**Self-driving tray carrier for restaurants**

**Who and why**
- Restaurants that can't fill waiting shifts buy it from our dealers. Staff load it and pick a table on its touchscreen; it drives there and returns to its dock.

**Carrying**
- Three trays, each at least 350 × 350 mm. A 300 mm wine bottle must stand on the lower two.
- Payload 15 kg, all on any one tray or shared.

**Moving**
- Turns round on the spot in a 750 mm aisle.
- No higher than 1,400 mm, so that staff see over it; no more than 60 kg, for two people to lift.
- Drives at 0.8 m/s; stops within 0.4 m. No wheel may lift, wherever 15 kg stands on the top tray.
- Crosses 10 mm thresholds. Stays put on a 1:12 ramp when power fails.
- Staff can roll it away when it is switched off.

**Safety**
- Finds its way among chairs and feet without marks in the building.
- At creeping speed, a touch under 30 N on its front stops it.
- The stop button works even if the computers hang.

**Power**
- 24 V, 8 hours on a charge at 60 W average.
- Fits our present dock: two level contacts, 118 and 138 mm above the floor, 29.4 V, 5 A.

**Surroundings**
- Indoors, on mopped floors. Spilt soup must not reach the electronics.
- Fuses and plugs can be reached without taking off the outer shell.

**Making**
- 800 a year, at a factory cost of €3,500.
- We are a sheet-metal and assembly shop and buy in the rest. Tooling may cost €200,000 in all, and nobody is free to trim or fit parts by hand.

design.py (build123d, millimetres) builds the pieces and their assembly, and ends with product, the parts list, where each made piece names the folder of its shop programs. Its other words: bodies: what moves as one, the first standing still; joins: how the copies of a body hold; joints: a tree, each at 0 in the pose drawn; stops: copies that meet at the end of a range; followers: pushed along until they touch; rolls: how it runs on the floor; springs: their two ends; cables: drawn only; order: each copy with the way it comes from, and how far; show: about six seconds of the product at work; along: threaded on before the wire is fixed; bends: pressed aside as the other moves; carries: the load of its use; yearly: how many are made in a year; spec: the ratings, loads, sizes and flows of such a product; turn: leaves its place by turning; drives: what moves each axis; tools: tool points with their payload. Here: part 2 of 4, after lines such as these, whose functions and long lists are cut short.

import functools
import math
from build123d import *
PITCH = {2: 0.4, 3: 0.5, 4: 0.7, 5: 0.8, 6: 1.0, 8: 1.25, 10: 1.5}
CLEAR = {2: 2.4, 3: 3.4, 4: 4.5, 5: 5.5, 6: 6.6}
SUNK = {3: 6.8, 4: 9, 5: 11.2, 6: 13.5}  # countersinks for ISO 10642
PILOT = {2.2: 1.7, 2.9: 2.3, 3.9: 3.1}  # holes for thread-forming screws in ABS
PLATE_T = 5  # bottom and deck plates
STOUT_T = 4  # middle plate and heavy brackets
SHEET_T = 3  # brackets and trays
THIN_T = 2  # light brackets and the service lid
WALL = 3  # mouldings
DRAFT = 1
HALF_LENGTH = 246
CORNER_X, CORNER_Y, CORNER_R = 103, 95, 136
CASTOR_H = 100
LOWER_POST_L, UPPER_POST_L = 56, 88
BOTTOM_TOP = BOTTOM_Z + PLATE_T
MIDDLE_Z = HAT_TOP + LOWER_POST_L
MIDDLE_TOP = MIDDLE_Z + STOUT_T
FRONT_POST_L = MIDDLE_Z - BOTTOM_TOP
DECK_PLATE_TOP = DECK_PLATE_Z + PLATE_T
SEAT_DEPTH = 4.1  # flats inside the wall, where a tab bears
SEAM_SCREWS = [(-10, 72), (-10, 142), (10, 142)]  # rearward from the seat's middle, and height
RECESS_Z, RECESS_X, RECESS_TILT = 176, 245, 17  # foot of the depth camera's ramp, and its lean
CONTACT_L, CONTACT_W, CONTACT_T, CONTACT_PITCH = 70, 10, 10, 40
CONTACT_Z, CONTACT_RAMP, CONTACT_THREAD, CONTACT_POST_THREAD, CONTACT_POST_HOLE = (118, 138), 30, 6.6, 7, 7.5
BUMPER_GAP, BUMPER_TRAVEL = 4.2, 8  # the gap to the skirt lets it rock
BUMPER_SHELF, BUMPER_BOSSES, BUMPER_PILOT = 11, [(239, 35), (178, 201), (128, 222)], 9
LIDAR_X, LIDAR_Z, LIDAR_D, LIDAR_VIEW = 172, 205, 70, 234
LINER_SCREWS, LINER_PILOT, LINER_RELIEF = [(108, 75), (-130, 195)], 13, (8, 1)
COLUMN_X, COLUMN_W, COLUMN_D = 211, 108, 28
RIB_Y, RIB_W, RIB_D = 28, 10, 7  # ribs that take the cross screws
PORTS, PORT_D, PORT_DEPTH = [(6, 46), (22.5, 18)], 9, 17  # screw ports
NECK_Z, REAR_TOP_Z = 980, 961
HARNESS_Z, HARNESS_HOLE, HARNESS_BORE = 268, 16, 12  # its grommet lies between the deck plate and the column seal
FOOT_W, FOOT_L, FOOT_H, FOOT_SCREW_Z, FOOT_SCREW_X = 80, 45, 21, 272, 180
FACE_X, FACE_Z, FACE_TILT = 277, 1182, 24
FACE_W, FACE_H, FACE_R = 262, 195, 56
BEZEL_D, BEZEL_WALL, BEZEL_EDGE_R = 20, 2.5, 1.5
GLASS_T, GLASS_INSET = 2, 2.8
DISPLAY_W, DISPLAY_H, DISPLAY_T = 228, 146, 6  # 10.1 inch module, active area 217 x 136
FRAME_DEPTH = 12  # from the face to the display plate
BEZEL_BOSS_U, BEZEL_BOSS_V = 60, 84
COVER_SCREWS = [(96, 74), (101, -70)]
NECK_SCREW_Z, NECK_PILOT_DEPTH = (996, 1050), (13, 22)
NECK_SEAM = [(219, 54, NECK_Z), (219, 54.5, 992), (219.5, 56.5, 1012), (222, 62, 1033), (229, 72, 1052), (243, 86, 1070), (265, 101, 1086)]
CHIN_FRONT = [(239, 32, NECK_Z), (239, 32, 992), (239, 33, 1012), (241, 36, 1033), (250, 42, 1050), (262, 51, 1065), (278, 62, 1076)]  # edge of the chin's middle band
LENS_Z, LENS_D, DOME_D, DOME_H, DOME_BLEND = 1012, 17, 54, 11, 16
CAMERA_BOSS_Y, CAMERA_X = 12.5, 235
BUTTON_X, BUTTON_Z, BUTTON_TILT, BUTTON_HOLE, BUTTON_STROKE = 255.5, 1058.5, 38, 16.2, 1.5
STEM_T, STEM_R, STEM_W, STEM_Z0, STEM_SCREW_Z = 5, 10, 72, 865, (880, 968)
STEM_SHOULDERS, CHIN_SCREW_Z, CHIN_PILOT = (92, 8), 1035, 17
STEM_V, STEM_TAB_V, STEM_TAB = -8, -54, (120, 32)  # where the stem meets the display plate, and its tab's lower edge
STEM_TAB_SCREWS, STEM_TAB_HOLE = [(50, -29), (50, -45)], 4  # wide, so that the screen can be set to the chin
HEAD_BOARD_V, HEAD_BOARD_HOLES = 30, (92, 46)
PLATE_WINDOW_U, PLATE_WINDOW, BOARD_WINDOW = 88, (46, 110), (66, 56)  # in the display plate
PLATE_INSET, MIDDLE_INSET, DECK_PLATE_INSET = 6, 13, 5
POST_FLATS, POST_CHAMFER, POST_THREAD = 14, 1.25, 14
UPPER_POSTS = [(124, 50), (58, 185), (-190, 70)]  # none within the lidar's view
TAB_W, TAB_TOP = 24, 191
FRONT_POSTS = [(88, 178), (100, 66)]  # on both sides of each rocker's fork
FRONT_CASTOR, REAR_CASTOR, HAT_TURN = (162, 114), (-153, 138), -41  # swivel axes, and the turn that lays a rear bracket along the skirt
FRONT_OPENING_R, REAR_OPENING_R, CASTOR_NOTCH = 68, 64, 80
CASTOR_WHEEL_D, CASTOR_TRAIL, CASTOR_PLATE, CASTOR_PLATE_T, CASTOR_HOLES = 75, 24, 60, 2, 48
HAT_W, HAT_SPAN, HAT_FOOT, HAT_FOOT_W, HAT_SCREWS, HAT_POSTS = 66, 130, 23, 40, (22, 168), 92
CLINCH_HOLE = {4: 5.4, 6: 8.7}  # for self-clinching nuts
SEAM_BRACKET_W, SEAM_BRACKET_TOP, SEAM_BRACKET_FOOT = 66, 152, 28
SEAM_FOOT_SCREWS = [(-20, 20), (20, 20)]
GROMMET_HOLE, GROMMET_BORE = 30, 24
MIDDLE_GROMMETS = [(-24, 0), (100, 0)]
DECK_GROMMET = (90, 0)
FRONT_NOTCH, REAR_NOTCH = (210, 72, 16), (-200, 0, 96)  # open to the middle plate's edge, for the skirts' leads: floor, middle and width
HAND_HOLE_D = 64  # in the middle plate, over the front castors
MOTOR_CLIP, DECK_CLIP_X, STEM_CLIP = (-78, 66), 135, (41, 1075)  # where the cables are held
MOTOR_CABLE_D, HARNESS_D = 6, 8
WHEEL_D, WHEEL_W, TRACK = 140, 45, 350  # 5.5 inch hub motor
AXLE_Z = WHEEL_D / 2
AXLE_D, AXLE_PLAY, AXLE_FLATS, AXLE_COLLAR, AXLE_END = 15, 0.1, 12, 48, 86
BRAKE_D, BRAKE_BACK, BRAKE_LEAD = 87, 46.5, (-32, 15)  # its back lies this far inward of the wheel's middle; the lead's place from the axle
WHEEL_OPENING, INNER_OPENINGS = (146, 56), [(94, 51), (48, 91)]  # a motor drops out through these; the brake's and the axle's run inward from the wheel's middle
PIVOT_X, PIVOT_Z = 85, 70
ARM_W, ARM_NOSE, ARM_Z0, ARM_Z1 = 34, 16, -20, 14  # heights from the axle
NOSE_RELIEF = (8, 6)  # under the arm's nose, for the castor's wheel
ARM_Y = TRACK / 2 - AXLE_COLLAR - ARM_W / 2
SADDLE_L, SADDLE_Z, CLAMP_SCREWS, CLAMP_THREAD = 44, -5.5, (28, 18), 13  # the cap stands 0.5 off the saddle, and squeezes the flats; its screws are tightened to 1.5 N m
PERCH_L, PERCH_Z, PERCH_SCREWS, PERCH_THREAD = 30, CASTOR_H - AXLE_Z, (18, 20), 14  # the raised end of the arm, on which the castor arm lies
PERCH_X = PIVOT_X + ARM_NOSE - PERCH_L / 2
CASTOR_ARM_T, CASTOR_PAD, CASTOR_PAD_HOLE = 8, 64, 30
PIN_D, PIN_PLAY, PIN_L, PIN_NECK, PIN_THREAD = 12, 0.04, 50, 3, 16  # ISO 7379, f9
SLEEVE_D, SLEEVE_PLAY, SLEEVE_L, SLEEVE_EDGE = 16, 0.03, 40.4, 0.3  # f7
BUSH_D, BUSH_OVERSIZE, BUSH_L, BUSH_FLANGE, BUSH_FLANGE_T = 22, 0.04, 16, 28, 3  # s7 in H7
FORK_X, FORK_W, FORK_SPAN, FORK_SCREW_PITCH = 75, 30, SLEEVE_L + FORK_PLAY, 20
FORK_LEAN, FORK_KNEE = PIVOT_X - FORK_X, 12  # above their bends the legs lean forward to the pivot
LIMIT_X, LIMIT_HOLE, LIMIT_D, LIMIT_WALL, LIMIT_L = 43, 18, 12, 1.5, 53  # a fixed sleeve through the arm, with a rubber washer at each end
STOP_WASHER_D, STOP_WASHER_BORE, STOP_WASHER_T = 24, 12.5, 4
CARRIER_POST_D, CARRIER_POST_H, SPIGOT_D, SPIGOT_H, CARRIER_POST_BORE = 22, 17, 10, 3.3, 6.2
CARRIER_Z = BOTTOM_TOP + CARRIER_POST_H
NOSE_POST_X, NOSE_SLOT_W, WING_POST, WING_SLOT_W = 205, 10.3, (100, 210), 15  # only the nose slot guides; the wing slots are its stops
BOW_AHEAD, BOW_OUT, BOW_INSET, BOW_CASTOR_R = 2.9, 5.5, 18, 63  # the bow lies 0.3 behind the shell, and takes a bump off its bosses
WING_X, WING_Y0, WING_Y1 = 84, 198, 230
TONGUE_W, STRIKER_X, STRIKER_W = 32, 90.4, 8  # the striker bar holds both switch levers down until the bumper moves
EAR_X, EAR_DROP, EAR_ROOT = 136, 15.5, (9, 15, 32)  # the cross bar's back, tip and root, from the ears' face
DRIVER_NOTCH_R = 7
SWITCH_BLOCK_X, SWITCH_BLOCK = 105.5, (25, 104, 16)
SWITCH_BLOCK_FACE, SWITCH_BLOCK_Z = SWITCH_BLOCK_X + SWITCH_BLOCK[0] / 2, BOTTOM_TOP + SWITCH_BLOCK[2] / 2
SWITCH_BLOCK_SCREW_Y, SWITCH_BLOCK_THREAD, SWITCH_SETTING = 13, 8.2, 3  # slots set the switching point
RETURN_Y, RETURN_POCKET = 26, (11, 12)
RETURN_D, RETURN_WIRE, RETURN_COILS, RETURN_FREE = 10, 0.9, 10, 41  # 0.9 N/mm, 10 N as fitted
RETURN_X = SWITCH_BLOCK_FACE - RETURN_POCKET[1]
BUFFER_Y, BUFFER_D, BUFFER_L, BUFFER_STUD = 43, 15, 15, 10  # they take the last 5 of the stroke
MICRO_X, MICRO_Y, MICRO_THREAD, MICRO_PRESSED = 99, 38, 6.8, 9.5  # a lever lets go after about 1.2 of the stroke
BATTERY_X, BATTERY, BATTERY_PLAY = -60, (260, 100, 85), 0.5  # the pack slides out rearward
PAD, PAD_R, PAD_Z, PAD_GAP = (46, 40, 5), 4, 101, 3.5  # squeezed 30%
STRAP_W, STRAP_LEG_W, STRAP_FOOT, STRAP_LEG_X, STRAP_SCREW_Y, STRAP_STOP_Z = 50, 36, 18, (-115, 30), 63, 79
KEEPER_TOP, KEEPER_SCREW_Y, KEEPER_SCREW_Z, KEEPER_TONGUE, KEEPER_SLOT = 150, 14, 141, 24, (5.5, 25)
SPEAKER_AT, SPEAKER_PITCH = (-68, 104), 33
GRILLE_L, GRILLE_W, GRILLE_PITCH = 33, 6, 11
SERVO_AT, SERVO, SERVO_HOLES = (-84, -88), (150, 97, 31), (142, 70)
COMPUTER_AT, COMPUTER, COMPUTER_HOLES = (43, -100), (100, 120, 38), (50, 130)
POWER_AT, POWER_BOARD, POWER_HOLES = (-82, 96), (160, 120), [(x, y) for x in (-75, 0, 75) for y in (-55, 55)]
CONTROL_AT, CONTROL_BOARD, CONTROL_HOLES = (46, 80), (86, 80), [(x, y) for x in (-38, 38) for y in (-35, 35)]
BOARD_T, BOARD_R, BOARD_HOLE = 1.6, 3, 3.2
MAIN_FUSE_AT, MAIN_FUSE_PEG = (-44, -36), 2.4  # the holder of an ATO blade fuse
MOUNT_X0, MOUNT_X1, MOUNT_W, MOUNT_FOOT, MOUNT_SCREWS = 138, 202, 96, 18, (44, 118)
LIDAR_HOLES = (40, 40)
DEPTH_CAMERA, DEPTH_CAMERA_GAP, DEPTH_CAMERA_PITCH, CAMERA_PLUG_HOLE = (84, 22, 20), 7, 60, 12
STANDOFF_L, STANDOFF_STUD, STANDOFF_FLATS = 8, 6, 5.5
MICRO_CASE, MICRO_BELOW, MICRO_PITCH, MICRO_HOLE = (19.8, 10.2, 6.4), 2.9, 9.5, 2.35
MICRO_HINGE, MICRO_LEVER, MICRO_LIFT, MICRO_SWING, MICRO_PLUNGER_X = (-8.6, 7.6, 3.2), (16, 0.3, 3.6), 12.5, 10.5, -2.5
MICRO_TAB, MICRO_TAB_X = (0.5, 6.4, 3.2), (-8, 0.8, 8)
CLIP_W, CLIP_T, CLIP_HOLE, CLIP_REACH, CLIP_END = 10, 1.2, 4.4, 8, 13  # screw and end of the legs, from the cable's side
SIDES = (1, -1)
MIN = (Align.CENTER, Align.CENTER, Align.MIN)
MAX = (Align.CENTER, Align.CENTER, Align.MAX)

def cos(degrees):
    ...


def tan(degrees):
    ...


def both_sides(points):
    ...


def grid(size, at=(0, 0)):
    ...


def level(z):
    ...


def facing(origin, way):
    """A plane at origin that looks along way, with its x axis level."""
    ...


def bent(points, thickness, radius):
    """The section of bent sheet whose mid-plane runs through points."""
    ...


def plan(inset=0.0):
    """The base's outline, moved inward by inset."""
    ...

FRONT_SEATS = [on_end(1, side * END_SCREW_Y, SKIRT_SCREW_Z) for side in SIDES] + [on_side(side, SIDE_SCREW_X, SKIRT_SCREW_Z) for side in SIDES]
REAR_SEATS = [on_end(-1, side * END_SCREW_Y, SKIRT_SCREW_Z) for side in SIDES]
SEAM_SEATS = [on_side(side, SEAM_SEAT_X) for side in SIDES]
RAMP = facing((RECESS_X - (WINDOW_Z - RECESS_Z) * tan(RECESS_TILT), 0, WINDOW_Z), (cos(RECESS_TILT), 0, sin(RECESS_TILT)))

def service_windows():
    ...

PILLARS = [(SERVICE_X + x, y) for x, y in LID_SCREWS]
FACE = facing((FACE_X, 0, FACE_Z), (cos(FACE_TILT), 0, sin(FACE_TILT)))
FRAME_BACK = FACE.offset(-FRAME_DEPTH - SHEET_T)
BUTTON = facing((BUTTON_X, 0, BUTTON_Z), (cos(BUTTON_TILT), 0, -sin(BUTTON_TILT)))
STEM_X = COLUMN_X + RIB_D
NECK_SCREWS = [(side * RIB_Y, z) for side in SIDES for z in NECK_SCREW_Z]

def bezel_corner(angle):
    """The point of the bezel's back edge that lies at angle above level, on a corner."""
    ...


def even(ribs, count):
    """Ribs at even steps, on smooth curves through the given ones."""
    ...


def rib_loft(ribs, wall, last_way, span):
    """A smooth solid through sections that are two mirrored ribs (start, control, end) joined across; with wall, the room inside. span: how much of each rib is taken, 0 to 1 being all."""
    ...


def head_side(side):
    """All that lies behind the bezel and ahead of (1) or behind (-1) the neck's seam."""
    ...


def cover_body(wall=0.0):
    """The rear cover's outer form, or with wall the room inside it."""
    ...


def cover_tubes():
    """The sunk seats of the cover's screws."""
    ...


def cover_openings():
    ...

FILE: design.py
def make_head_cover():
    with BuildPart() as cover:
        add(cover_body())
        add(cover_body(WALL).cut(cover_tubes()), mode=Mode.SUBTRACT)
        with Locations(*[FRAME_BACK.location * Pos(side * u, v) for u, v in COVER_SCREWS for side in SIDES]):
            Cone(5.3, 5.2, BEZEL_D - FRAME_DEPTH - SHEET_T, align=MAX)
        add(cover_openings(), mode=Mode.SUBTRACT)
    return cover.part


def dome(wall=0.0):
    """The swelling round the neck camera."""
    with BuildPart() as swelling:
        with BuildSketch(Plane((COLUMN_X + COLUMN_D - wall, 0, LENS_Z), (1, 0, 0), (0, 0, 1))):
            with BuildLine():
                flank = Spline((DOME_H, LENS_D / 2 + 1.5), (-1, DOME_D / 2), tangents=((-0.5, 1), (-0.35, 1)))
                Polyline(flank @ 1, (-2, DOME_D / 2), (-2, 0), (DOME_H, 0), flank @ 0)
            make_face()
        revolve(axis=Axis((0, 0, LENS_Z), (1, 0, 0)))
    return swelling.part


@functools.cache
def chin_body(wall=0.0):
    """The chin's outer form, or with wall the room inside it."""
    ribs = []
    for start, end in zip([*map(Vector, NECK_SEAM), bezel_corner(-45)], [*map(Vector, CHIN_FRONT), bezel_corner(-90)]):
        across, run = Vector(0, end.Y - start.Y, 0), Vector(end.X - start.X, 0, end.Z - start.Z)
        late = len(ribs) / len(CHIN_FRONT)
        ribs.append((start, start + run * (0.7 + 0.28 * late) + across * (0.25 + 0.15 * late), end))
    ribs = [[p - Vector(0, 0, 10) for p in ribs[0]], *ribs, [p + FACE.z_dir * 12 for p in ribs[-1]]]
    with BuildPart() as body:
        add(rib_loft(even(ribs, 20), wall, FACE.z_dir, (-0.12, 1)))
        add(dome(wall))
        fillet(body.faces().filter_by(GeomType.REVOLUTION).edges().sort_by(SortBy.LENGTH)[-1], DOME_BLEND + wall)
        with Locations(BUTTON.offset(-wall)):  # the button's seat
            Cone(11.5, 17.5, 4, align=MIN, mode=Mode.SUBTRACT)
        add(head_side(1), mode=Mode.INTERSECT)
    return body.part


def chin_bosses():
    with BuildPart() as bosses:
        with Locations(*[facing((STEM_X + STEM_T, y, z), (1, 0, 0)) for y, z in NECK_SCREWS]):
            Cone(3.1, 3.7, 35, align=MIN)
        with Locations(facing((STEM_X + STEM_T, 0, CHIN_SCREW_Z), (1, 0, 0))):
            Cone(3.1, 3.5, 22, align=MIN)
        with Locations(*[facing((CAMERA_X, side * CAMERA_BOSS_Y, LENS_Z), (1, 0, 0)) for side in SIDES]):
            Cone(2.4, 2.7, 18, align=MIN)
    return bosses.part


def chin_moulding():
    with BuildPart() as chin:
        add(chin_body())
        add(chin_body(WALL).cut(chin_bosses()), mode=Mode.SUBTRACT)
        add(chin_bosses() & head_side(-1))
        for z, depth in zip(NECK_SCREW_Z, NECK_PILOT_DEPTH):
            with Locations(*[facing((STEM_X + STEM_T, side * RIB_Y, z), (1, 0, 0)) for side in SIDES]):
                Cone(PILOT[2.9] / 2 + 0.05, PILOT[2.9] / 2 + 0.05 - depth / 100, depth, align=MIN, mode=Mode.SUBTRACT)
        with Locations(facing((STEM_X + STEM_T, 0, CHIN_SCREW_Z), (1, 0, 0))):
            Cone(PILOT[2.9] / 2 + 0.05, PILOT[2.9] / 2 - 0.12, CHIN_PILOT, align=MIN, mode=Mode.SUBTRACT)
        with Locations(*[facing((CAMERA_X, side * CAMERA_BOSS_Y, LENS_Z), (-1, 0, 0)) for side in SIDES]):
            Hole(PILOT[2.2] / 2, 8)
        with Locations(facing((COLUMN_X + COLUMN_D + DOME_H, 0, LENS_Z), (1, 0, 0))):
            Cone(LENS_D / 2, LENS_D / 2 + 0.1, WALL + 1, align=MAX, mode=Mode.SUBTRACT)
    return chin.part


def make_chin():
    with BuildPart() as chin:
        add(chin_moulding())
        with Locations(BUTTON):
            Hole(BUTTON_HOLE / 2, WALL + 2)
    return chin.part


def face_outline(inset=0.0):
    with BuildSketch() as outline:
        RectangleRounded(FACE_W - 2 * inset, FACE_H - 2 * inset, FACE_R - inset)
    return outline.face()


def make_bezel():
    """The face lies on z = 0 and looks along +z."""
    ledge = GLASS_T + BEZEL_WALL
    with BuildPart() as bezel:
        extrude(level(-BEZEL_D) * face_outline(), amount=BEZEL_D, taper=DRAFT)
        fillet(bezel.edges().group_by(Axis.Z)[-1], BEZEL_EDGE_R)
        extrude(level(-BEZEL_D) * face_outline(BEZEL_WALL), amount=BEZEL_D - ledge, taper=DRAFT, mode=Mode.SUBTRACT)
        extrude(face_outline(GLASS_INSET - 0.5), amount=-GLASS_T, mode=Mode.SUBTRACT)
        with BuildSketch():
            RectangleRounded(DISPLAY_W + 2, DISPLAY_H + 2, 5)
        extrude(amount=-ledge, mode=Mode.SUBTRACT)
        with Locations(*[(u, v, -FRAME_DEPTH) for u, v in grid((2 * BEZEL_BOSS_U, 2 * BEZEL_BOSS_V))]):
            Cone(3.1, 3.3, FRAME_DEPTH - ledge, align=MIN)
            Cylinder(PILOT[2.9] / 2, FRAME_DEPTH - ledge + 0.5, align=MIN, mode=Mode.SUBTRACT)
    return bezel.part


STEM_CLIP_SCREW = STEM_CLIP[0] - HARNESS_D / 2 - CLIP_REACH, STEM_CLIP[1]
STEM_THREADS = [(side * RIB_Y, z) for side in SIDES for z in STEM_SCREW_Z] + [STEM_CLIP_SCREW]


def make_head_stem():
    """It stands in the front column, with its shoulders on the column's end, and reaches forward to the display plate."""
    x, tab = STEM_X + STEM_T / 2, FRAME_BACK.offset(-STEM_T / 2)
    knee, tip = (tab.from_local_coords((0, v, 0)) for v in (STEM_V, STEM_TAB_V))
    with BuildPart() as stem:
        extrude(Plane.XZ * bent([(x, STEM_Z0), (x, knee.Z - (knee.X - x) * tan(FACE_TILT)), (knee.X, knee.Z), (tip.X, tip.Z)], STEM_T, STEM_R), amount=STEM_W / 2, both=True)
        with BuildSketch(FRAME_BACK):
            with Locations((0, STEM_TAB_V)):
                RectangleRounded(*STEM_TAB, 4, align=(Align.CENTER, Align.MIN))
            with Locations(*[(side * u, v) for u, v in STEM_TAB_SCREWS for side in SIDES]):
                Circle(STEM_TAB_HOLE / 2, mode=Mode.SUBTRACT)
        extrude(amount=-STEM_T)
        with BuildSketch(Plane.YZ.offset(STEM_X)):
            with Locations((0, NECK_Z)):
                Rectangle(*STEM_SHOULDERS, align=(Align.CENTER, Align.MIN))
        extrude(amount=STEM_T)
        with BuildSketch(Plane.YZ.offset(STEM_X)):
            with Locations(*NECK_SCREWS):
                Circle(CLEAR[4] / 2)
            with Locations((0, CHIN_SCREW_Z)):
                Circle(CLEAR[3] / 2)
            with Locations(*STEM_THREADS):
                Circle(4 / 2)
        extrude(amount=STEM_T, mode=Mode.SUBTRACT)
    return stem.part


DISPLAY_PLATE_THREADS = [(side * u, v, 3) for u, v in COVER_SCREWS + STEM_TAB_SCREWS for side in SIDES] + [(u, v, 3) for u, v in grid(HEAD_BOARD_HOLES, (0, HEAD_BOARD_V))]


def make_display_plate():
    with BuildPart() as plate:
        with BuildSketch():
            add(face_outline(5))
            with GridLocations(2 * PLATE_WINDOW_U, 0, 2, 1):
                RectangleRounded(*PLATE_WINDOW, 10, mode=Mode.SUBTRACT)
            with Locations((0, HEAD_BOARD_V)):
                RectangleRounded(*BOARD_WINDOW, 10, mode=Mode.SUBTRACT)
            with GridLocations(2 * BEZEL_BOSS_U, 2 * BEZEL_BOSS_V, 2, 2):
                Circle(CLEAR[3] / 2, mode=Mode.SUBTRACT)
        extrude(amount=SHEET_T)
        extrude(thread_circles(DISPLAY_PLATE_THREADS), amount=SHEET_T, mode=Mode.SUBTRACT)
    return plate.part


# ---------------------------------------------------------------- chassis

def thread_circles(threads):
    """Tapped holes (x, y, size), at their major diameter."""
    with BuildSketch() as circles:
        for x, y, size in threads:
            with Locations((x, y)):
                Circle(size / 2)
    return circles.sketch


def seat_frame(seat, z):
    """Stands at the height z against a flat inside the skirt: x along the wall, y inward."""
    at = seat.origin - seat.z_dir * SEAT_DEPTH
    return Plane((at.X, at.Y, z), x_dir=seat.x_dir, z_dir=(0, 0, 1))


def spots(frames, points):
    """Where points of some frames lie in the plan."""
    return [tuple(frame.from_local_coords(p))[:2] for frame in frames for p in points]


HATS = [Plane(Location((REAR_CASTOR[0], side * REAR_CASTOR[1], BOTTOM_TOP), (0, 0, side * HAT_TURN))) for side in SIDES]
CASTORS = both_sides([FRONT_CASTOR, REAR_CASTOR])
HAT_FEET = spots(HATS, grid(HAT_SCREWS))
LOWER_POSTS = spots(HATS, both_sides([(0, HAT_POSTS / 2)]))
SEAM_FEET = spots([seat_frame(seat, 0) for seat in SEAM_SEATS], SEAM_FOOT_SCREWS)
PIVOTS, LIMITS, SPEAKERS = (both_sides([at]) for at in ((PIVOT_X, ARM_Y), (LIMIT_X, ARM_Y), SPEAKER_AT))
FORK_FEET = both_sides([(FORK_X, ARM_Y)])
FORK_SCREWS = [(x, y + side * FORK_SCREW_PITCH / 2) for x, y in FORK_FEET for side in SIDES]
CARRIER_POSTS = [(NOSE_POST_X, 0), *both_sides([WING_POST])]
SPEAKER_SCREWS = [p for at in SPEAKERS for p in grid((SPEAKER_PITCH, SPEAKER_PITCH), at)]
SWITCH_BLOCK_SCREWS = both_sides([(SWITCH_BLOCK_X, SWITCH_BLOCK_SCREW_Y)])
STRAP_SCREWS = both_sides([(x, STRAP_SCREW_Y) for x in STRAP_LEG_X])
STOP_X, KEEPER_X = (BATTERY_X + end * (BATTERY[0] / 2 + PAD_GAP) for end in SIDES)  # the faces that carry the pack's pads
MOTOR_CLIP_SCREWS = both_sides([(MOTOR_CLIP[0], MOTOR_CLIP[1] + MOTOR_CABLE_D / 2 + CLIP_REACH)])
DECK_CLIP_SCREW = DECK_CLIP_X, HARNESS_D / 2 + CLIP_REACH
BOTTOM_THREADS = [(*p, size) for size, places in ((8, LIMITS), (6, CARRIER_POSTS), (5, HAT_FEET + SEAM_FEET), (4, STRAP_SCREWS + MOTOR_CLIP_SCREWS), (3, SPEAKER_SCREWS)) for p in places]
BOTTOM_SUNK = [(*p, 6) for p in FORK_SCREWS]
STANDOFFS = [(at[0] + x, at[1] + y) for at, holes in ((POWER_AT, POWER_HOLES), (CONTROL_AT, CONTROL_HOLES)) for x, y in holes]
UNIT_SCREWS = grid(SERVO_HOLES, SERVO_AT) + grid(COMPUTER_HOLES, COMPUTER_AT) + grid(MOUNT_SCREWS, (LIDAR_X, 0))
MIDDLE_THREADS = [(*p, 3) for p in STANDOFFS] + [(*p, 4) for p in UNIT_SCREWS]
FOOT_SCREWS = grid((2 * FOOT_SCREW_X, 2 * RIB_Y))
PORT_SCREWS = [(end * (COLUMN_X + x), y) for end in SIDES for x, y in both_sides(PORTS)]
DECK_THREADS = [(*p, 5) for p in FOOT_SCREWS] + [(*DECK_CLIP_SCREW, 4)] + [(*p, 3) for p in PILLARS]
DECK_SUNK = [(*p, 5) for p in PORT_SCREWS]


def from_below(x, y, z=0):
    return Location((x, y, z), (180, 0, 0))


def angle(foot, height, thickness=SHEET_T):
    """The section of an angle: heel at the origin, foot along +x."""
    mid = thickness / 2
    return bent([(foot, mid), (mid, mid), (mid, height)], thickness, thickness)


def make_bottom_plate():
    with BuildPart() as plate:
        with BuildSketch() as outline:
            add(plan(PLATE_INSET))
            with GridLocations(0, TRACK, 1, 2):
                RectangleRounded(*WHEEL_OPENING, 6, mode=Mode.SUBTRACT)
            edge = (TRACK - WHEEL_OPENING[1]) / 2
            for length, reach in INNER_OPENINGS:
                with GridLocations(0, TRACK - reach, 1, 2):
                    RectangleRounded(length, reach, 6, mode=Mode.SUBTRACT)
                fillet([v for v in outline.vertices() if math.isclose(abs(v.X), length / 2) and math.isclose(abs(v.Y), edge)], 3)
                edge = TRACK / 2 - reach
            with Locations(*both_sides(FRONT_POSTS)):
                Circle(CLEAR[6] / 2, mode=Mode.SUBTRACT)
            with Locations((KEEPER_X - SHEET_T - 0.1, 0)):
                Rectangle(*KEEPER_SLOT, align=(Align.MIN, Align.CENTER), mode=Mode.SUBTRACT)
            with Locations(*SWITCH_BLOCK_SCREWS):
                SlotCenterToCenter(SWITCH_SETTING, CLEAR[4], mode=Mode.SUBTRACT)
            for x, y in CASTORS:  # a castor's opening runs out through the corner
                radius = FRONT_OPENING_R if x > 0 else REAR_OPENING_R
                heading = math.degrees(math.atan2(y - math.copysign(CORNER_Y, y), x - math.copysign(CORNER_X, x)))
                with Locations(Location((x, y), heading)):
                    Circle(radius, mode=Mode.SUBTRACT)
                    with Locations((radius, 0)):
                        Rectangle(radius, CASTOR_NOTCH, mode=Mode.SUBTRACT)
            with Locations(*both_sides(BUMPER_BOSSES)):  # a driver reaches the bumper's screws through these
                Circle(DRIVER_NOTCH_R, mode=Mode.SUBTRACT)
            for x, y in SPEAKERS:
                for k in range(-1, 2):
                    with Locations((x + GRILLE_PITCH * k, y)):
                        SlotOverall(GRILLE_L - GRILLE_PITCH * abs(k), GRILLE_W, rotation=90, mode=Mode.SUBTRACT)
        extrude(amount=PLATE_T)
        for x, y, size in BOTTOM_SUNK:
            with Locations(from_below(x, y)):
                CounterSinkHole(CLEAR[size] / 2, SUNK[size] / 2, PLATE_T, 90)
        extrude(thread_circles(BOTTOM_THREADS), amount=PLATE_T, mode=Mode.SUBTRACT)
    return plate.part


def make_middle_plate():
    tab = angle(MIDDLE_INSET, TAB_TOP - MIDDLE_Z, STOUT_T)
    with BuildPart() as plate:
        with BuildSketch():
            add(plan(MIDDLE_INSET))
            with Locations(*LOWER_POSTS, *both_sides(FRONT_POSTS + UPPER_POSTS)):
                Circle(CLEAR[6] / 2, mode=Mode.SUBTRACT)
            with Locations(*MIDDLE_GROMMETS):
                Circle(GROMMET_HOLE / 2, mode=Mode.SUBTRACT)
            with Locations(*CASTORS[:2]):
                Circle(HAND_HOLE_D / 2, mode=Mode.SUBTRACT)
            for x, y, width in (FRONT_NOTCH, REAR_NOTCH):
                with Locations((x + math.copysign(50, x), y)):
                    RectangleRounded(100, width, 6, mode=Mode.SUBTRACT)
        extrude(amount=STOUT_T)
        for seat in FRONT_SEATS + REAR_SEATS:
            extrude(seat_frame(seat, 0).location * (Plane.YZ * tab), amount=TAB_W / 2, both=True)
            with Locations(Pos(0, 0, -MIDDLE_Z) * seat.offset(-SEAT_DEPTH).location):
                Hole(4 / 2, STOUT_T)
        extrude(thread_circles(MIDDLE_THREADS), amount=STOUT_T, mode=Mode.SUBTRACT)
    return plate.part

def make_deck_plate():
    with BuildPart() as plate:
        with BuildSketch():
            add(plan(DECK_PLATE_INSET))
            with Locations(*both_sides(UPPER_POSTS)):
                Circle(CLEAR[6] / 2, mode=Mode.SUBTRACT)
            with Locations(*both_sides(LINER_SCREWS)):
                Circle(5 / 2, mode=Mode.SUBTRACT)
            with Locations(DECK_GROMMET):
                Circle(GROMMET_HOLE / 2, mode=Mode.SUBTRACT)
            add(service_windows(), mode=Mode.SUBTRACT)
        extrude(amount=PLATE_T)
        for x, y, size in DECK_SUNK:
            with Locations(from_below(x, y)):
                CounterSinkHole(CLEAR[size] / 2, SUNK[size] / 2, PLATE_T, 90)
        extrude(thread_circles(DECK_THREADS), amount=PLATE_T, mode=Mode.SUBTRACT)
    return plate.part


def blind_thread(size, depth):
    """A tapped blind hole that goes down from z = 0, with its drilled end and point."""
    core, drilled = (size - PITCH[size]) / 2, depth + 2 * PITCH[size]
    with BuildPart() as hole:
        with BuildSketch(Plane.XZ):
            Polygon((0, 0), (0, -drilled - 0.6 * core), (core, -drilled), (core, -depth), (size / 2, -depth), (size / 2, 0), align=None)
        revolve(axis=Axis.Z)
    return hole.part


def post(length):
    with BuildPart() as part:
        Cylinder(POST_FLATS / 2 + POST_CHAMFER, length, align=MIN)
        chamfer(part.edges().filter_by(GeomType.CIRCLE), POST_CHAMFER + 0.25)
        with BuildSketch():
            RegularPolygon(POST_FLATS / 2, 6, major_radius=False)
        extrude(amount=length, mode=Mode.INTERSECT)
        with Locations(from_below(0, 0), Pos(0, 0, length)):
            add(blind_thread(6, POST_THREAD), mode=Mode.SUBTRACT)
    return part.part


def make_lower_post():
    return post(LOWER_POST_L)


def make_front_post():
    return post(FRONT_POST_L)


def make_upper_post():
    return post(UPPER_POST_L)


def hat(span, height, foot, thickness):
    """The section of a raised bracket: span between its legs, height under its top, feet on the x axis."""
    x, z = (span + thickness) / 2, thickness / 2
    half = [(x, height + z), (x, z), (x + z + foot, z)]
    return bent([(-a, b) for a, b in reversed(half)] + half, thickness, thickness)


def make_castor_bracket():
    """A rear castor hangs under its roof, and two of the lower posts stand on it."""
    height, low = CASTOR_H - BOTTOM_TOP, 2 * STOUT_T + 2
    half = [(HAT_FOOT_W / 2, 0), (HAT_FOOT_W / 2, low), (HAT_W / 2, height + STOUT_T - low), (HAT_W / 2, height + STOUT_T)]
    with BuildPart() as bracket:
        extrude(Plane.YZ * hat(HAT_SPAN, height, HAT_FOOT, STOUT_T), amount=HAT_W / 2, both=True)
        with BuildSketch(Plane.XZ):  # the legs narrow to the feet, which must clear the skirt
            Polygon(*half, *[(-x, z) for x, z in reversed(half)], align=None)
        extrude(amount=HAT_SPAN, both=True, mode=Mode.INTERSECT)
        fillet([e for e in bracket.edges().filter_by(Axis.Z) if abs(e.center().Y) > HAT_SPAN / 2 + HAT_FOOT], 8)
        with Locations(*grid(HAT_SCREWS)):
            Hole(CLEAR[5] / 2)
        with GridLocations(0, HAT_POSTS, 1, 2):
            Hole(CLEAR[6] / 2)
        with GridLocations(CASTOR_HOLES, CASTOR_HOLES, 2, 2):
            Hole(CLINCH_HOLE[6] / 2)
    return bracket.part


SEAM_BRACKET_THREADS = sorted({(side * u, z - BOTTOM_TOP) for u, z in SEAM_SCREWS for side in SIDES})


def make_seam_bracket():
    with BuildPart() as bracket:
        extrude(Plane.YZ * angle(SEAM_BRACKET_FOOT, SEAM_BRACKET_TOP - BOTTOM_TOP, STOUT_T), amount=SEAM_BRACKET_W / 2, both=True)
        with Locations(*SEAM_FOOT_SCREWS):
            Hole(CLEAR[5] / 2)
        with Locations(*[facing((u, 0, z), (0, -1, 0)) for u, z in SEAM_BRACKET_THREADS]):
            Hole(4 / 2, STOUT_T)
    return bracket.part


def make_column_foot():
    with BuildPart() as foot:
        extrude(Plane.YZ * angle(FOOT_L, FOOT_H), amount=FOOT_W / 2, both=True)
        with Locations(*[(side * RIB_Y, COLUMN_X - FOOT_SCREW_X) for side in SIDES]):
            Hole(CLEAR[5] / 2)
        with Locations(*[facing((side * RIB_Y, 0, FOOT_SCREW_Z - DECK_PLATE_TOP), (0, -1, 0)) for side in SIDES]):
            Hole(CLEAR[5] / 2, SHEET_T)
        with BuildSketch():  # way for the harness
            RectangleRounded(HARNESS_HOLE + 8, 24, 3)
        extrude(amount=FOOT_H, mode=Mode.SUBTRACT)
    return foot.part


STRAP_H = BATTERY[2] + BATTERY_PLAY  # under its roof


def make_battery_strap():
    """A cage on z = 0, open to the rear: its roof ends in a stop for the pack, and in a flange for the keeper."""
    mid, roof = THIN_T / 2, STRAP_H + THIN_T / 2
    with BuildPart() as strap:
        spine = [(KEEPER_X + mid, KEEPER_TOP - BOTTOM_TOP), (KEEPER_X + mid, roof), (STOP_X + mid, roof), (STOP_X + mid, STRAP_STOP_Z - BOTTOM_TOP)]
        extrude(Plane.XZ * bent(spine, THIN_T, THIN_T), amount=STRAP_W / 2, both=True)
        for x in STRAP_LEG_X:
            extrude(Plane.YZ.offset(x) * hat(BATTERY[1] + 2 * BATTERY_PLAY, STRAP_H, STRAP_FOOT, THIN_T), amount=STRAP_LEG_W / 2, both=True)
        with Locations(*STRAP_SCREWS):
            Hole(CLEAR[4] / 2)
        with Locations(*[facing((KEEPER_X, side * KEEPER_SCREW_Y, KEEPER_SCREW_Z - BOTTOM_TOP), (-1, 0, 0)) for side in SIDES]):
            Hole(CLINCH_HOLE[4] / 2, THIN_T)
    return strap.part


def make_battery_keeper():
    """It closes the cage: its tongue, under y = 0, drops into the bottom plate."""
    with BuildPart() as keeper:
        with BuildSketch():
            RectangleRounded(STRAP_W, KEEPER_TOP - BOTTOM_TOP, 3, align=(Align.CENTER, Align.MIN))
            RectangleRounded(KEEPER_TONGUE, 2 * PLATE_T, 2)
            with Locations(*[(side * KEEPER_SCREW_Y, KEEPER_SCREW_Z - BOTTOM_TOP) for side in SIDES]):
                Circle(CLEAR[4] / 2, mode=Mode.SUBTRACT)
        extrude(amount=SHEET_T)
    return keeper.part


def make_battery_pad():
    with BuildPart() as pad:
        with BuildSketch():
            RectangleRounded(*PAD[:2], PAD_R)
        extrude(amount=PAD[2])
    return pad.part


CAMERA_BACK = RAMP.offset(-DEPTH_CAMERA_GAP - DEPTH_CAMERA[2])


def make_lidar_mount():
    """The lidar stands on its top, and the depth camera on the leaning flange in front."""
    top, flange = LIDAR_Z - THIN_T / 2, CAMERA_BACK.offset(-THIN_T / 2)
    knee = flange.origin.X - (top - flange.origin.Z) * tan(RECESS_TILT)
    tip = flange.from_local_coords((0, -DEPTH_CAMERA[1] / 2 - 2, 0))
    with BuildPart() as mount:
        extrude(Plane.YZ.offset(MOUNT_X0) * Pos(0, MIDDLE_TOP) * hat(MOUNT_W - 2 * THIN_T, LIDAR_Z - THIN_T - MIDDLE_TOP, MOUNT_FOOT, THIN_T), amount=MOUNT_X1 - MOUNT_X0, dir=(1, 0, 0))
        extrude(Plane.XZ * bent([(LIDAR_X, top), (knee, top), (tip.X, tip.Z)], THIN_T, THIN_T), amount=DEPTH_CAMERA[0] / 2 - 2, both=True)
        with Locations(*[(x, y, MIDDLE_TOP + THIN_T) for x, y in grid(MOUNT_SCREWS, (LIDAR_X, 0))]):
            Hole(CLEAR[4] / 2, THIN_T)
        with Locations(*[(x, y, LIDAR_Z) for x, y in grid(LIDAR_HOLES, (LIDAR_X, 0))]):
            Hole(CLEAR[3] / 2, THIN_T)
        with Locations(*[CAMERA_BACK.location * Pos(side * DEPTH_CAMERA_PITCH / 2, 0) for side in SIDES]):
            Hole(CLEAR[3] / 2, THIN_T)
        with Locations(CAMERA_BACK):
            Hole(CAMERA_PLUG_HOLE / 2, THIN_T)
    return mount.part


def board(size, holes):
    with BuildPart() as part:
        with BuildSketch():
            RectangleRounded(*size, BOARD_R)
            with Locations(*holes):
                Circle(BOARD_HOLE / 2, mode=Mode.SUBTRACT)
        extrude(amount=BOARD_T)
    return part.part


def make_power_board():
    with BuildPart() as part:
        add(board(POWER_BOARD, POWER_HOLES))
        with Locations(MAIN_FUSE_AT):
            Hole(MAIN_FUSE_PEG / 2)
    return part.part


def make_controller_board():
    return board(CONTROL_BOARD, CONTROL_HOLES)


def make_charge_contact():
    """A bar with ramped ends; its back lies on z = 0."""
    run = CONTACT_T * tan(CONTACT_RAMP)
    with BuildPart() as contact:
        with BuildSketch(Plane.XZ):
            Polygon((-CONTACT_L / 2, 0), (CONTACT_L / 2, 0), (CONTACT_L / 2 - run, CONTACT_T), (run - CONTACT_L / 2, CONTACT_T), align=None)
        extrude(amount=CONTACT_W / 2, both=True)
        with Locations(*[from_below(side * CONTACT_PITCH / 2, 0) for side in SIDES]):
            add(blind_thread(4, CONTACT_THREAD), mode=Mode.SUBTRACT)
        with Locations(from_below(0, 0)):  # for the post that carries the current through the panel
            add(blind_thread(3, CONTACT_POST_THREAD), mode=Mode.SUBTRACT)
    return contact.part


# ---------------------------------------------------------------- suspension and bumper works

def make_swing_arm():
    """The origin lies on the motor's axle, which runs along y; its seat is open downward."""
    with BuildPart() as arm:
        with BuildSketch(Plane.XZ):
            with Locations((-SADDLE_L / 2, ARM_Z0)):
                Rectangle(SADDLE_L / 2 + PIVOT_X + ARM_NOSE, ARM_Z1 - ARM_Z0, align=(Align.MIN, Align.MIN))
            with Locations((PERCH_X, ARM_Z1)):
                Rectangle(PERCH_L, PERCH_Z - ARM_Z1, align=(Align.CENTER, Align.MIN))
            for width, roof in ((SADDLE_L, SADDLE_Z), (AXLE_D + AXLE_PLAY, AXLE_FLATS / 2)):
                with Locations((0, roof)):
                    Rectangle(width, ARM_W, align=(Align.CENTER, Align.MAX), mode=Mode.SUBTRACT)
            with Locations((PIVOT_X + ARM_NOSE, ARM_Z0)):
                Rectangle(*NOSE_RELIEF, align=(Align.MAX, Align.MIN), mode=Mode.SUBTRACT)
        extrude(amount=ARM_W / 2, both=True)
        with Locations(*[facing((PIVOT_X, side * ARM_W / 2, PIVOT_Z - AXLE_Z), (0, side, 0)) for side in SIDES]):
            CounterSinkHole(BUSH_D / 2, BUSH_D / 2 + 0.5, ARM_W, 90)
        with Locations((LIMIT_X, 0, ARM_Z1)):
            Hole(LIMIT_HOLE / 2)
        with Locations(*[(x, y, PERCH_Z) for x, y in grid(PERCH_SCREWS, (PERCH_X, 0))]):
            add(blind_thread(6, PERCH_THREAD), mode=Mode.SUBTRACT)
        with Locations(*[from_below(x, y, SADDLE_Z) for x, y in grid(CLAMP_SCREWS)]):
            add(blind_thread(5, CLAMP_THREAD), mode=Mode.SUBTRACT)
    return arm.part


CASTOR_REACH = FRONT_CASTOR[0] - PERCH_X, FRONT_CASTOR[1] - ARM_Y


def make_castor_arm():
    """The rocker's front half: its origin lies on the middle of the swing arm's perch. Turned over, it serves the right side."""
    (x, y), pad = CASTOR_REACH, CASTOR_PAD / 2
    half = [(-PERCH_L / 2, 0, ARM_W / 2), (PERCH_L / 2, 0, ARM_W / 2), (x - pad, y, pad), (x + pad, y, pad)]  # x, middle and half width
    with BuildPart() as arm:
        with BuildSketch() as outline:
            Polygon(*[(a, b - c) for a, b, c in half], *[(a, b + c) for a, b, c in reversed(half)], align=None)
            fillet(outline.vertices(), 5)
            with Locations(CASTOR_REACH):
                Circle(CASTOR_PAD_HOLE / 2, mode=Mode.SUBTRACT)
        extrude(amount=CASTOR_ARM_T)
        with Locations(*grid(PERCH_SCREWS)):
            Hole(CLEAR[6] / 2)
        with Locations(*grid((CASTOR_HOLES, CASTOR_HOLES), CASTOR_REACH)):
            Hole(6 / 2)
    return arm.part


def make_axle_cap():
    with BuildPart() as cap:
        with BuildSketch():
            RectangleRounded(SADDLE_L - 1, ARM_W, 3)
            with GridLocations(*CLAMP_SCREWS, 2, 2):
                Circle(CLEAR[5] / 2, mode=Mode.SUBTRACT)
        extrude(amount=PLATE_T)
    return cap.part


def make_pivot_fork():
    """It stands on z = 0; both legs are reamed in line for the pin's shoulder."""
    y, z, height = (FORK_SPAN + PLATE_T) / 2, PLATE_T / 2, PIVOT_Z - BOTTOM_TOP
    x, top = FORK_W / 2, height + FORK_W / 2
    with BuildPart() as fork:
        extrude(Plane.YZ * bent([(-y, top), (-y, z), (y, z), (y, top)], PLATE_T, PLATE_T), amount=FORK_W, both=True)
        with BuildSketch(Plane.XZ) as leg:
            Polygon((-x, 0), (x, 0), (x, FORK_KNEE), (FORK_LEAN + x, FORK_KNEE + FORK_LEAN), (FORK_LEAN + x, top), (FORK_LEAN - x, top), (-x, FORK_KNEE), align=None)
            fillet(leg.vertices().group_by(Axis.Y)[-1], 10)
        extrude(amount=FORK_SPAN, both=True, mode=Mode.INTERSECT)
        with Locations(*[facing((FORK_LEAN, side * (y + z), height), (0, side, 0)) for side in SIDES]):
            CounterSinkHole(PIN_D / 2, PIN_D / 2 + 0.5, PLATE_T, 90)
        with GridLocations(0, FORK_SCREW_PITCH, 1, 2):
            Hole(6 / 2)
    return fork.part


def make_pivot_sleeve():
    with BuildPart() as sleeve:
        Cylinder((SLEEVE_D - SLEEVE_PLAY) / 2, SLEEVE_L, align=MIN)
        Hole(PIN_D / 2)
        chamfer(sleeve.edges().filter_by(GeomType.CIRCLE), SLEEVE_EDGE)
    return sleeve.part


def ring(outer, inner, height):
    with BuildPart() as part:
        with BuildSketch():
            Circle(outer / 2)
            Circle(inner / 2, mode=Mode.SUBTRACT)
        extrude(amount=height)
    return part.part


def make_stop_washer():
    return ring(STOP_WASHER_D, STOP_WASHER_BORE, STOP_WASHER_T)


def make_stop_sleeve():
    return ring(LIMIT_D, LIMIT_D - 2 * LIMIT_WALL, LIMIT_L)


def make_bumper_spring():
    return ring(RETURN_D, RETURN_D - 2 * RETURN_WIRE, EAR_X - RETURN_X)


def make_bumper_carrier():
    """A bow that backs the shell's front and corners, with a tongue that reaches back to springs, buffers and switches."""
    back, tip, root = (EAR_X + x for x in EAR_ROOT)
    reach, mid, slot_x = SWITCH_BLOCK[1] / 2, SHEET_T / 2, BUMPER_TRAVEL / 2
    with BuildSketch() as room:
        add(Pos(BUMPER_TRAVEL, 0) * plan(BOW_INSET))
        Rectangle(3 * HALF_LENGTH, 2 * WING_Y0, mode=Mode.INTERSECT)
        with Locations(*[(x + BUMPER_TRAVEL, y) for x, y in CASTORS[:2]]):
            Circle(BOW_CASTOR_R)
    with BuildPart() as carrier:
        with BuildSketch():
            with Locations((WING_X, 0)):
                Rectangle(HALF_LENGTH, 2 * WING_Y1, align=(Align.MIN, Align.CENTER))
            add(Pos(BOW_AHEAD, 0) * plan(-BOW_OUT), mode=Mode.INTERSECT)
            add(room.sketch, mode=Mode.SUBTRACT)
            with Locations((STRIKER_X, 0)):
                Rectangle(HALF_LENGTH - STRIKER_X, TONGUE_W, align=(Align.MIN, Align.CENTER))
                Rectangle(STRIKER_W, 2 * reach, align=(Align.MAX, Align.CENTER))
            Polygon((back, -reach), (tip, -reach), (root, -TONGUE_W / 2), (root, TONGUE_W / 2), (tip, reach), (back, reach), align=None)
            with Locations((NOSE_POST_X + slot_x - 0.5, 0)):
                SlotOverall(SPIGOT_D + BUMPER_TRAVEL + 1.05, NOSE_SLOT_W, mode=Mode.SUBTRACT)
            with Locations(*[(x + slot_x, y) for x, y in CARRIER_POSTS[1:]]):
                RectangleRounded(SPIGOT_D + BUMPER_TRAVEL + 0.05, WING_SLOT_W, 2, mode=Mode.SUBTRACT)
            with Locations(*both_sides(BUMPER_BOSSES)):
                Circle(CLEAR[3] / 2, mode=Mode.SUBTRACT)
        extrude(amount=SHEET_T)
        ear = bent([(tip, mid), (EAR_X + mid, mid), (EAR_X + mid, -EAR_DROP)], SHEET_T, SHEET_T)
        for side in SIDES:
            extrude(Pos(0, side * reach) * (Plane.XZ * ear), amount=reach - TONGUE_W / 2 - SHEET_T, dir=(0, -side, 0))
            with Locations(facing((EAR_X, side * RETURN_Y, SWITCH_BLOCK_Z - CARRIER_Z), (-1, 0, 0))):
                Hole(4 / 2, SHEET_T)
    return carrier.part


def make_carrier_post():
    """The carrier lies on its shoulder, and a washer on its spigot keeps it there."""
    with BuildPart() as part:
        Cylinder(CARRIER_POST_D / 2, CARRIER_POST_H, align=MIN)
        Cylinder(SPIGOT_D / 2, CARRIER_POST_H + SPIGOT_H, align=MIN)
        edges = part.edges().filter_by(GeomType.CIRCLE)
        chamfer([edges.sort_by(Axis.Z)[-1], *edges.group_by(SortBy.RADIUS)[-1].group_by(Axis.Z)[-1]], 0.3)
        Hole(CARRIER_POST_BORE / 2)
    return part.part


MICRO_SCREWS = [(MICRO_X, side * MICRO_Y + k * MICRO_PITCH / 2) for side in SIDES for k in SIDES]


def make_switch_block():
    """Holds the bumper's springs, buffers and switches."""
    with BuildPart() as block:
        Box(*SWITCH_BLOCK, align=MIN)
        with Locations(*[facing((SWITCH_BLOCK[0] / 2, side * RETURN_Y, SWITCH_BLOCK[2] / 2), (1, 0, 0)) for side in SIDES]):
            Hole(RETURN_POCKET[0] / 2, RETURN_POCKET[1])
        with Locations(*[facing((SWITCH_BLOCK[0] / 2, side * BUFFER_Y, SWITCH_BLOCK[2] / 2), (1, 0, 0)) for side in SIDES]):
            add(blind_thread(4, BUFFER_STUD + 1.2), mode=Mode.SUBTRACT)
        with Locations(*[from_below(x - SWITCH_BLOCK_X, y) for x, y in SWITCH_BLOCK_SCREWS]):
            add(blind_thread(4, SWITCH_BLOCK_THREAD), mode=Mode.SUBTRACT)
        with Locations(*[(x - SWITCH_BLOCK_X, y, SWITCH_BLOCK[2]) for x, y in MICRO_SCREWS]):
            add(blind_thread(2, MICRO_THREAD), mode=Mode.SUBTRACT)
    return block.part


# ---------------------------------------------------------------- bought parts

HEADS = {"ISO4762": {2: (3.8, 2), 3: (5.5, 3), 4: (7, 4), 5: (8.5, 5), 6: (10, 6), 8: (13, 8)}, "ISO7380": {3: (5.7, 1.65), 4: (7.6, 2.2), 5: (9.5, 2.75), 6: (10.5, 3.3)},
         "TAPPING": {2.2: (4.2, 1.83), 2.9: (5.5, 2.4), 3.9: (7.4, 3.24)}}


def turned(*outline):
    """A solid about z from (radius, height) points."""
    with BuildPart() as part:
        with BuildSketch(Plane.XZ):
            with BuildLine():
                Polyline(*outline, close=True)
            make_face()
        revolve(axis=Axis.Z)
    return part.part


@functools.cache
def make_screw(standard, d, length):
    r, tip = d / 2, 0.8 * d if standard == "TAPPING" else 0.1 * d
    shank = [(0, -length), (0.2 * r if standard == "TAPPING" else r - tip, -length), (r, tip - length)]
    if standard == "ISO10642":
        top, head = 0, [(r, -0.62 * d), (1.12 * d, 0)]
    else:
        across, top = HEADS[standard][d]
        crown = {"ISO4762": [(1, 0.9), (0.9, 1)], "ISO7380": [(1, 0.15), (0.8, 0.6), (0.4, 1)], "TAPPING": [(1, 0.55), (0.65, 1)]}[standard]
        head = [(r, 0), (across / 2, 0)] + [(a * across / 2, b * top) for a, b in crown]
    with BuildPart() as screw:
        add(turned(*shank, *head, (0, top)))
        with BuildSketch(level(top)):
            RegularPolygon(0.3 * d, 6, major_radius=False)
        extrude(amount=-0.35 * d, mode=Mode.SUBTRACT)
    return screw.part


def make_nut(flats, bore, height):
    with BuildPart() as nut:
        with BuildSketch():
            RegularPolygon(flats / 2, 6, major_radius=False)
            Circle(bore / 2, mode=Mode.SUBTRACT)
        extrude(amount=height)
    return nut.part


def make_lock_nut(flats, bore, hexagon, height):
    with BuildPart() as nut:
        add(make_nut(flats, bore, hexagon))
        add(turned((bore / 2, hexagon), (0.47 * flats, hexagon), (0.4 * flats, height), (bore / 2, height)))
    return nut.part


def make_clinch_nut(size, across, height):
    r = CLINCH_HOLE[size] / 2
    return turned((size / 2, -0.9), (r, -0.9), (r, 0), (across / 2, 0), (across / 2, height), (size / 2, height))


def make_standoff():
    neck = 1.5 * PITCH[3]
    with BuildPart() as standoff:
        Cylinder(0.59 * STANDOFF_FLATS, STANDOFF_L, align=MIN)
        chamfer(standoff.edges().filter_by(GeomType.CIRCLE), 0.08 * STANDOFF_FLATS)
        with BuildSketch():
            RegularPolygon(STANDOFF_FLATS / 2, 6, major_radius=False, rotation=30)
        extrude(amount=STANDOFF_L, mode=Mode.INTERSECT)
        with Locations((0, 0, STANDOFF_L)):
            Hole(3 / 2, STANDOFF_STUD)
        Cylinder(3 / 2 - 0.65 * PITCH[3], neck, align=MAX)
        with Locations((0, 0, -neck)):
            Cylinder(3 / 2, STANDOFF_STUD - neck, align=MAX)
        chamfer(standoff.edges().group_by(Axis.Z)[0], 0.6 * PITCH[3])
    return standoff.part


def make_pivot_pin():
    """A shoulder screw: its shoulder stands on z = 0."""
    r, z, tip = (PIN_D - PIN_PLAY) / 2, PIN_L, -PIN_THREAD
    with BuildPart() as screw:
        add(turned((0, tip), (4.1, tip), (5, tip + 0.9), (5, -PIN_NECK), (3.95, -PIN_NECK), (3.95, 0), (r - 0.36, 0), (r, 0.36), (r, z), (9, z), (9, z + 7.2), (8.2, z + 8), (0, z + 8)))
        with BuildSketch(level(z + 8)):
            RegularPolygon(3, 6, major_radius=False)
        extrude(amount=-4.9, mode=Mode.SUBTRACT)
    return screw.part


def make_bumper_buffer():
    """Its base lies on z = 0."""
    r = BUFFER_D / 2
    return turned((0, -BUFFER_STUD), (1.6, -BUFFER_STUD), (2, 0.4 - BUFFER_STUD), (2, 0), (r, 0), (r, BUFFER_L - 1), (r - 1, BUFFER_L), (0, BUFFER_L))


def make_bush():
    r, low = (BUSH_D + BUSH_OVERSIZE) / 2, BUSH_FLANGE_T - BUSH_L
    return turned((SLEEVE_D / 2, low), (r - 0.4, low), (r, low + 0.4), (r, 0), (BUSH_FLANGE / 2, 0), (BUSH_FLANGE / 2, BUSH_FLANGE_T), (SLEEVE_D / 2, BUSH_FLANGE_T))


def make_grommet(hole, bore, panel):
    r, lip = hole / 2, hole / 2 + 2.5
    return turned((bore / 2, -2), (lip - 1, -2), (lip, 0), (r, 0), (r, panel), (lip, panel), (lip - 1, panel + 2), (bore / 2, panel + 2))


CLIP_LEGS = 2 * CLIP_T + 0.2  # height of both legs


def make_clip(d):
    """A P-clip on z = 0: the cable runs along y, and the screw is at +x."""
    r, bend, leg, end = (d + CLIP_T) / 2, 1 + CLIP_T / 2, CLIP_LEGS - CLIP_T / 2, d / 2 + CLIP_END
    fall = math.degrees(math.asin((d / 2 + CLIP_T - leg - bend) / (r + bend)))
    knee = (r + bend) * cos(fall)
    with BuildPart() as clip:
        with BuildLine(Plane.XZ) as path:
            Line((end, CLIP_T / 2), (0, CLIP_T / 2))
            CenterArc((0, d / 2 + CLIP_T), r, -90, -270 - fall)
            CenterArc((knee, leg + bend), bend, 180 - fall, 90 + fall)
            Line((knee, leg), (end, leg))
        with BuildSketch(facing((end, 0, CLIP_T / 2), (-1, 0, 0))):
            Rectangle(CLIP_W, CLIP_T)
        sweep(path=path.line)
        with Locations((d / 2 + CLIP_REACH, 0, CLIP_LEGS)):
            Hole(CLIP_HOLE / 2, CLIP_LEGS)
        fillet(clip.edges().filter_by(Axis.Z).group_by(Axis.X)[-1], 0.4 * CLIP_W)
    return clip.part


# The hub motor turns about z, which points outward; z = 0 is the middle of the tyre.
RIM_R, MAGNET_R, STATOR_R, STATOR_W, STATOR_TEETH, POLES = 58, 54, 50, 22, 18, 20
MOTOR_BEARING_Z = (-WHEEL_W / 2 + 1.5, WHEEL_W / 2 - 12.5)


def make_motor_stator():
    """The hollow axle with its flats and collar, the carrier and the toothed laminations."""
    with BuildPart() as stator:
        r, z0 = AXLE_D / 2, MOTOR_BEARING_Z[0]
        add(turned((3.5, -AXLE_END), (r, -AXLE_END), (r, -AXLE_COLLAR), (9.5, -AXLE_COLLAR), (9.5, z0), (r, z0), (r, z0 + 9), (9.5, z0 + 9), (9.5, -3), (28, -3), (28, -STATOR_W / 2), (34, -STATOR_W / 2),
                   (34, STATOR_W / 2), (28, STATOR_W / 2), (28, 3), (9.5, 3), (9.5, MOTOR_BEARING_Z[1]), (r, MOTOR_BEARING_Z[1]), (r, MOTOR_BEARING_Z[1] + 9), (0, MOTOR_BEARING_Z[1] + 9), (0, -5), (3.5, -5)))
        with BuildSketch():
            with PolarLocations(41, STATOR_TEETH):
                Rectangle(15, 5)
            with PolarLocations(STATOR_R - 1.5, STATOR_TEETH):
                Rectangle(2, 14)
        extrude(amount=STATOR_W / 2, both=True)
        with Locations(*[(0, side * (AXLE_FLATS / 2 + 2), -AXLE_COLLAR) for side in SIDES]):
            Box(AXLE_D, 4, AXLE_END, align=MAX, mode=Mode.SUBTRACT)
    return stator.part


def make_motor_winding():
    with BuildPart() as winding:
        with PolarLocations(41, STATOR_TEETH):
            Box(12, 11, STATOR_W + 7)
            Box(12, 5, STATOR_W, mode=Mode.SUBTRACT)
        with Locations((0, 0, STATOR_W / 2 + 2)):  # the star point
            add(ring(74, 69, 1.5))
    return winding.part


def make_motor_encoder():
    with BuildPart() as encoder:
        with Locations((0, 0, 3)):
            add(ring(52, 22, BOARD_T))
        with Locations((19, 0, 3 + BOARD_T)):
            Box(5, 5, 1.5, align=MIN)
    return encoder.part


def make_motor_rotor():
    """The rim with its ring of magnets, and the two side covers."""
    z, (z0, z1) = WHEEL_W / 2, MOTOR_BEARING_Z
    with BuildPart() as rotor:
        add(turned((10.5, -z), (RIM_R, -z), (RIM_R, z - 1), (RIM_R - 6, z - 1), (RIM_R - 8, z - 2), (22, z - 2), (19, z), (0, z), (0, z1 + 9.5), (13.3, z1 + 9.5), (13.3, z1 + 9), (16, z1 + 9), (16, z1), (20, z1), (20, z - 5),
                   (MAGNET_R, z - 5), (MAGNET_R, 3 - z), (20, 3 - z), (20, z0 + 9), (16, z0 + 9), (16, z0), (13.3, z0), (13.3, z0 - 0.5), (10.5, z0 - 0.5)))
        with PolarLocations(MAGNET_R - 1.4, POLES):
            Box(3.4, 13, STATOR_W)
        with Locations((0, 0, z - 1)):
            with PolarLocations(RIM_R - 3, 6):
                Hole(1.8, 1.5)
    return rotor.part


def make_motor_brake():
    """Magnet, springs and armature on the axle's collar, with the plate against which they squeeze the disc."""
    r, back, front = BRAKE_D / 2, -BRAKE_BACK, -WHEEL_W / 2 - 0.5
    return turned((9.5, back), (r - 1.5, back), (r, back + 1.5), (r, front), (17, front), (17, front - 2.5), (39, front - 2.5), (39, front - 5.7), (9.5, front - 5.7))


def make_motor_brake_disc():
    """The friction disc, splined on the hub of the rotor's inner cover."""
    z = -WHEEL_W / 2
    return turned((11, z), (11, z - 6), (38, z - 6), (38, z - 3.2), (16, z - 3.2), (16, z))


def make_tyre():
    with BuildPart() as tyre:
        add(ring(WHEEL_D, 2 * RIM_R, WHEEL_W).moved(Pos(0, 0, -WHEEL_W / 2)))
        fillet([e for e in tyre.edges().filter_by(GeomType.CIRCLE) if e.radius > RIM_R + 1], 7)
        for z in (-9, 7):
            with Locations((0, 0, z)):
                add(ring(WHEEL_D + 2, WHEEL_D - 4, 2), mode=Mode.SUBTRACT)
    return tyre.part


# The castor's plate lies under z = 0; its wheel trails at -x.
CASTOR_AXLE = Location((-CASTOR_TRAIL, 0, CASTOR_WHEEL_D / 2 - CASTOR_H), (90, 0, 0))


def make_castor_plate():
    with BuildPart() as plate:
        with BuildSketch():
            RectangleRounded(CASTOR_PLATE, CASTOR_PLATE, 5)
            with GridLocations(CASTOR_HOLES, CASTOR_HOLES, 2, 2):
                Circle(6.5 / 2, mode=Mode.SUBTRACT)
        extrude(amount=-CASTOR_PLATE_T)
        add(turned((0, -2), (17, -2), (21.4, -6.6), (5, -6.6), (5, -15.2), (7.4, -15.2), (4.6, -17.5), (0, -17.5)))  # ball race and king pin
    return plate.part


def make_castor_fork():
    with BuildPart() as fork:
        with BuildSketch(Plane.YZ):
            with Locations((0, -12.5 - CASTOR_H)):
                RectangleRounded(36, 2 * CASTOR_H, 6)
                RectangleRounded(31, 2 * CASTOR_H - 5, 3.5, mode=Mode.SUBTRACT)
        extrude(amount=CASTOR_H, both=True)
        with BuildSketch(Plane.XZ):
            x, z = CASTOR_AXLE.position.X, CASTOR_AXLE.position.Z
            Polygon((x + 7.5, z - 5.5), (23, -22), (23, -12.5), (-23, -12.5), (x - 9.4, z + 1), align=None)
            with Locations((x, z)):
                Circle(9.5)
        extrude(amount=CASTOR_H, both=True, mode=Mode.INTERSECT)
        with Locations((0, 0, -12.5)):
            Cone(23, 21.4, 5.8, align=MIN)
            Cylinder(5.1, 14, mode=Mode.SUBTRACT)
        with Locations(CASTOR_AXLE):
            Cylinder(4, 44)
        for side in SIDES:
            with BuildSketch(Plane(CASTOR_AXLE).offset(side * 18)):
                RegularPolygon(6.5, 6, major_radius=False)
            extrude(amount=side * 5)
    return fork.part

def make_castor_wheel():
    r = CASTOR_WHEEL_D / 2
    half = [(4.1, 15.3), (10, 15.3), (10, 5), (26, 5), (26, 11.8), (29, 12.5), (r - 4.5, 12.5), (r - 1.2, 11), (r, 7.5)]
    with BuildPart() as wheel:
        with Locations(CASTOR_AXLE):
            add(turned(*half, *[(a, -b) for a, b in reversed(half)]))
    return wheel.part


# The microswitch lies on z = 0, with its lever at +y.
MICRO_T, MICRO_TOP = MICRO_CASE[2], MICRO_CASE[1] - MICRO_BELOW


def make_microswitch():
    with BuildPart() as case:
        with Locations((0, MICRO_TOP - MICRO_CASE[1] / 2)):
            Box(*MICRO_CASE, align=MIN)
        chamfer(case.edges().filter_by(Axis.Z), 0.4)
        with GridLocations(MICRO_PITCH, 0, 2, 1):
            Hole(MICRO_HOLE / 2)
        with Locations((MICRO_PLUNGER_X, MICRO_TOP - 1.4, MICRO_T / 2)):
            Box(2.9, 2.8, 2.1, mode=Mode.SUBTRACT)
        with Locations(MICRO_HINGE):
            Cylinder(0.65, MICRO_LEVER[2] + 0.2, mode=Mode.SUBTRACT)
    return case.part


def make_microswitch_lever():
    under = MICRO_HINGE[1] + (MICRO_PLUNGER_X - MICRO_HINGE[0]) * tan(MICRO_LIFT) - 0.1
    with BuildPart() as lever:
        with Locations(Location(MICRO_HINGE, (0, 0, MICRO_LIFT))):
            Cylinder(0.6, MICRO_LEVER[2])
            Box(*MICRO_LEVER, align=(Align.MIN, Align.CENTER, Align.CENTER))
        with Locations(facing((MICRO_PLUNGER_X, MICRO_TOP - 1, MICRO_T / 2), (0, 1, 0))):
            Cylinder(1, under - MICRO_TOP + 1, align=MIN)
    return lever.part


def make_microswitch_terminals():
    with BuildPart() as tabs:
        with Locations(*[(x, -MICRO_BELOW - MICRO_TAB[1] / 2, MICRO_T / 2) for x in MICRO_TAB_X]):
            Box(*MICRO_TAB)
            with Locations(Location((0, -1, 0), (0, 90, 0))):
                Cylinder(0.8, 2, mode=Mode.SUBTRACT)
    return tabs.part


def make_battery():
    with BuildPart() as pack:
        Box(*BATTERY, align=MIN)
        fillet(pack.edges(), 4)
    return pack.part
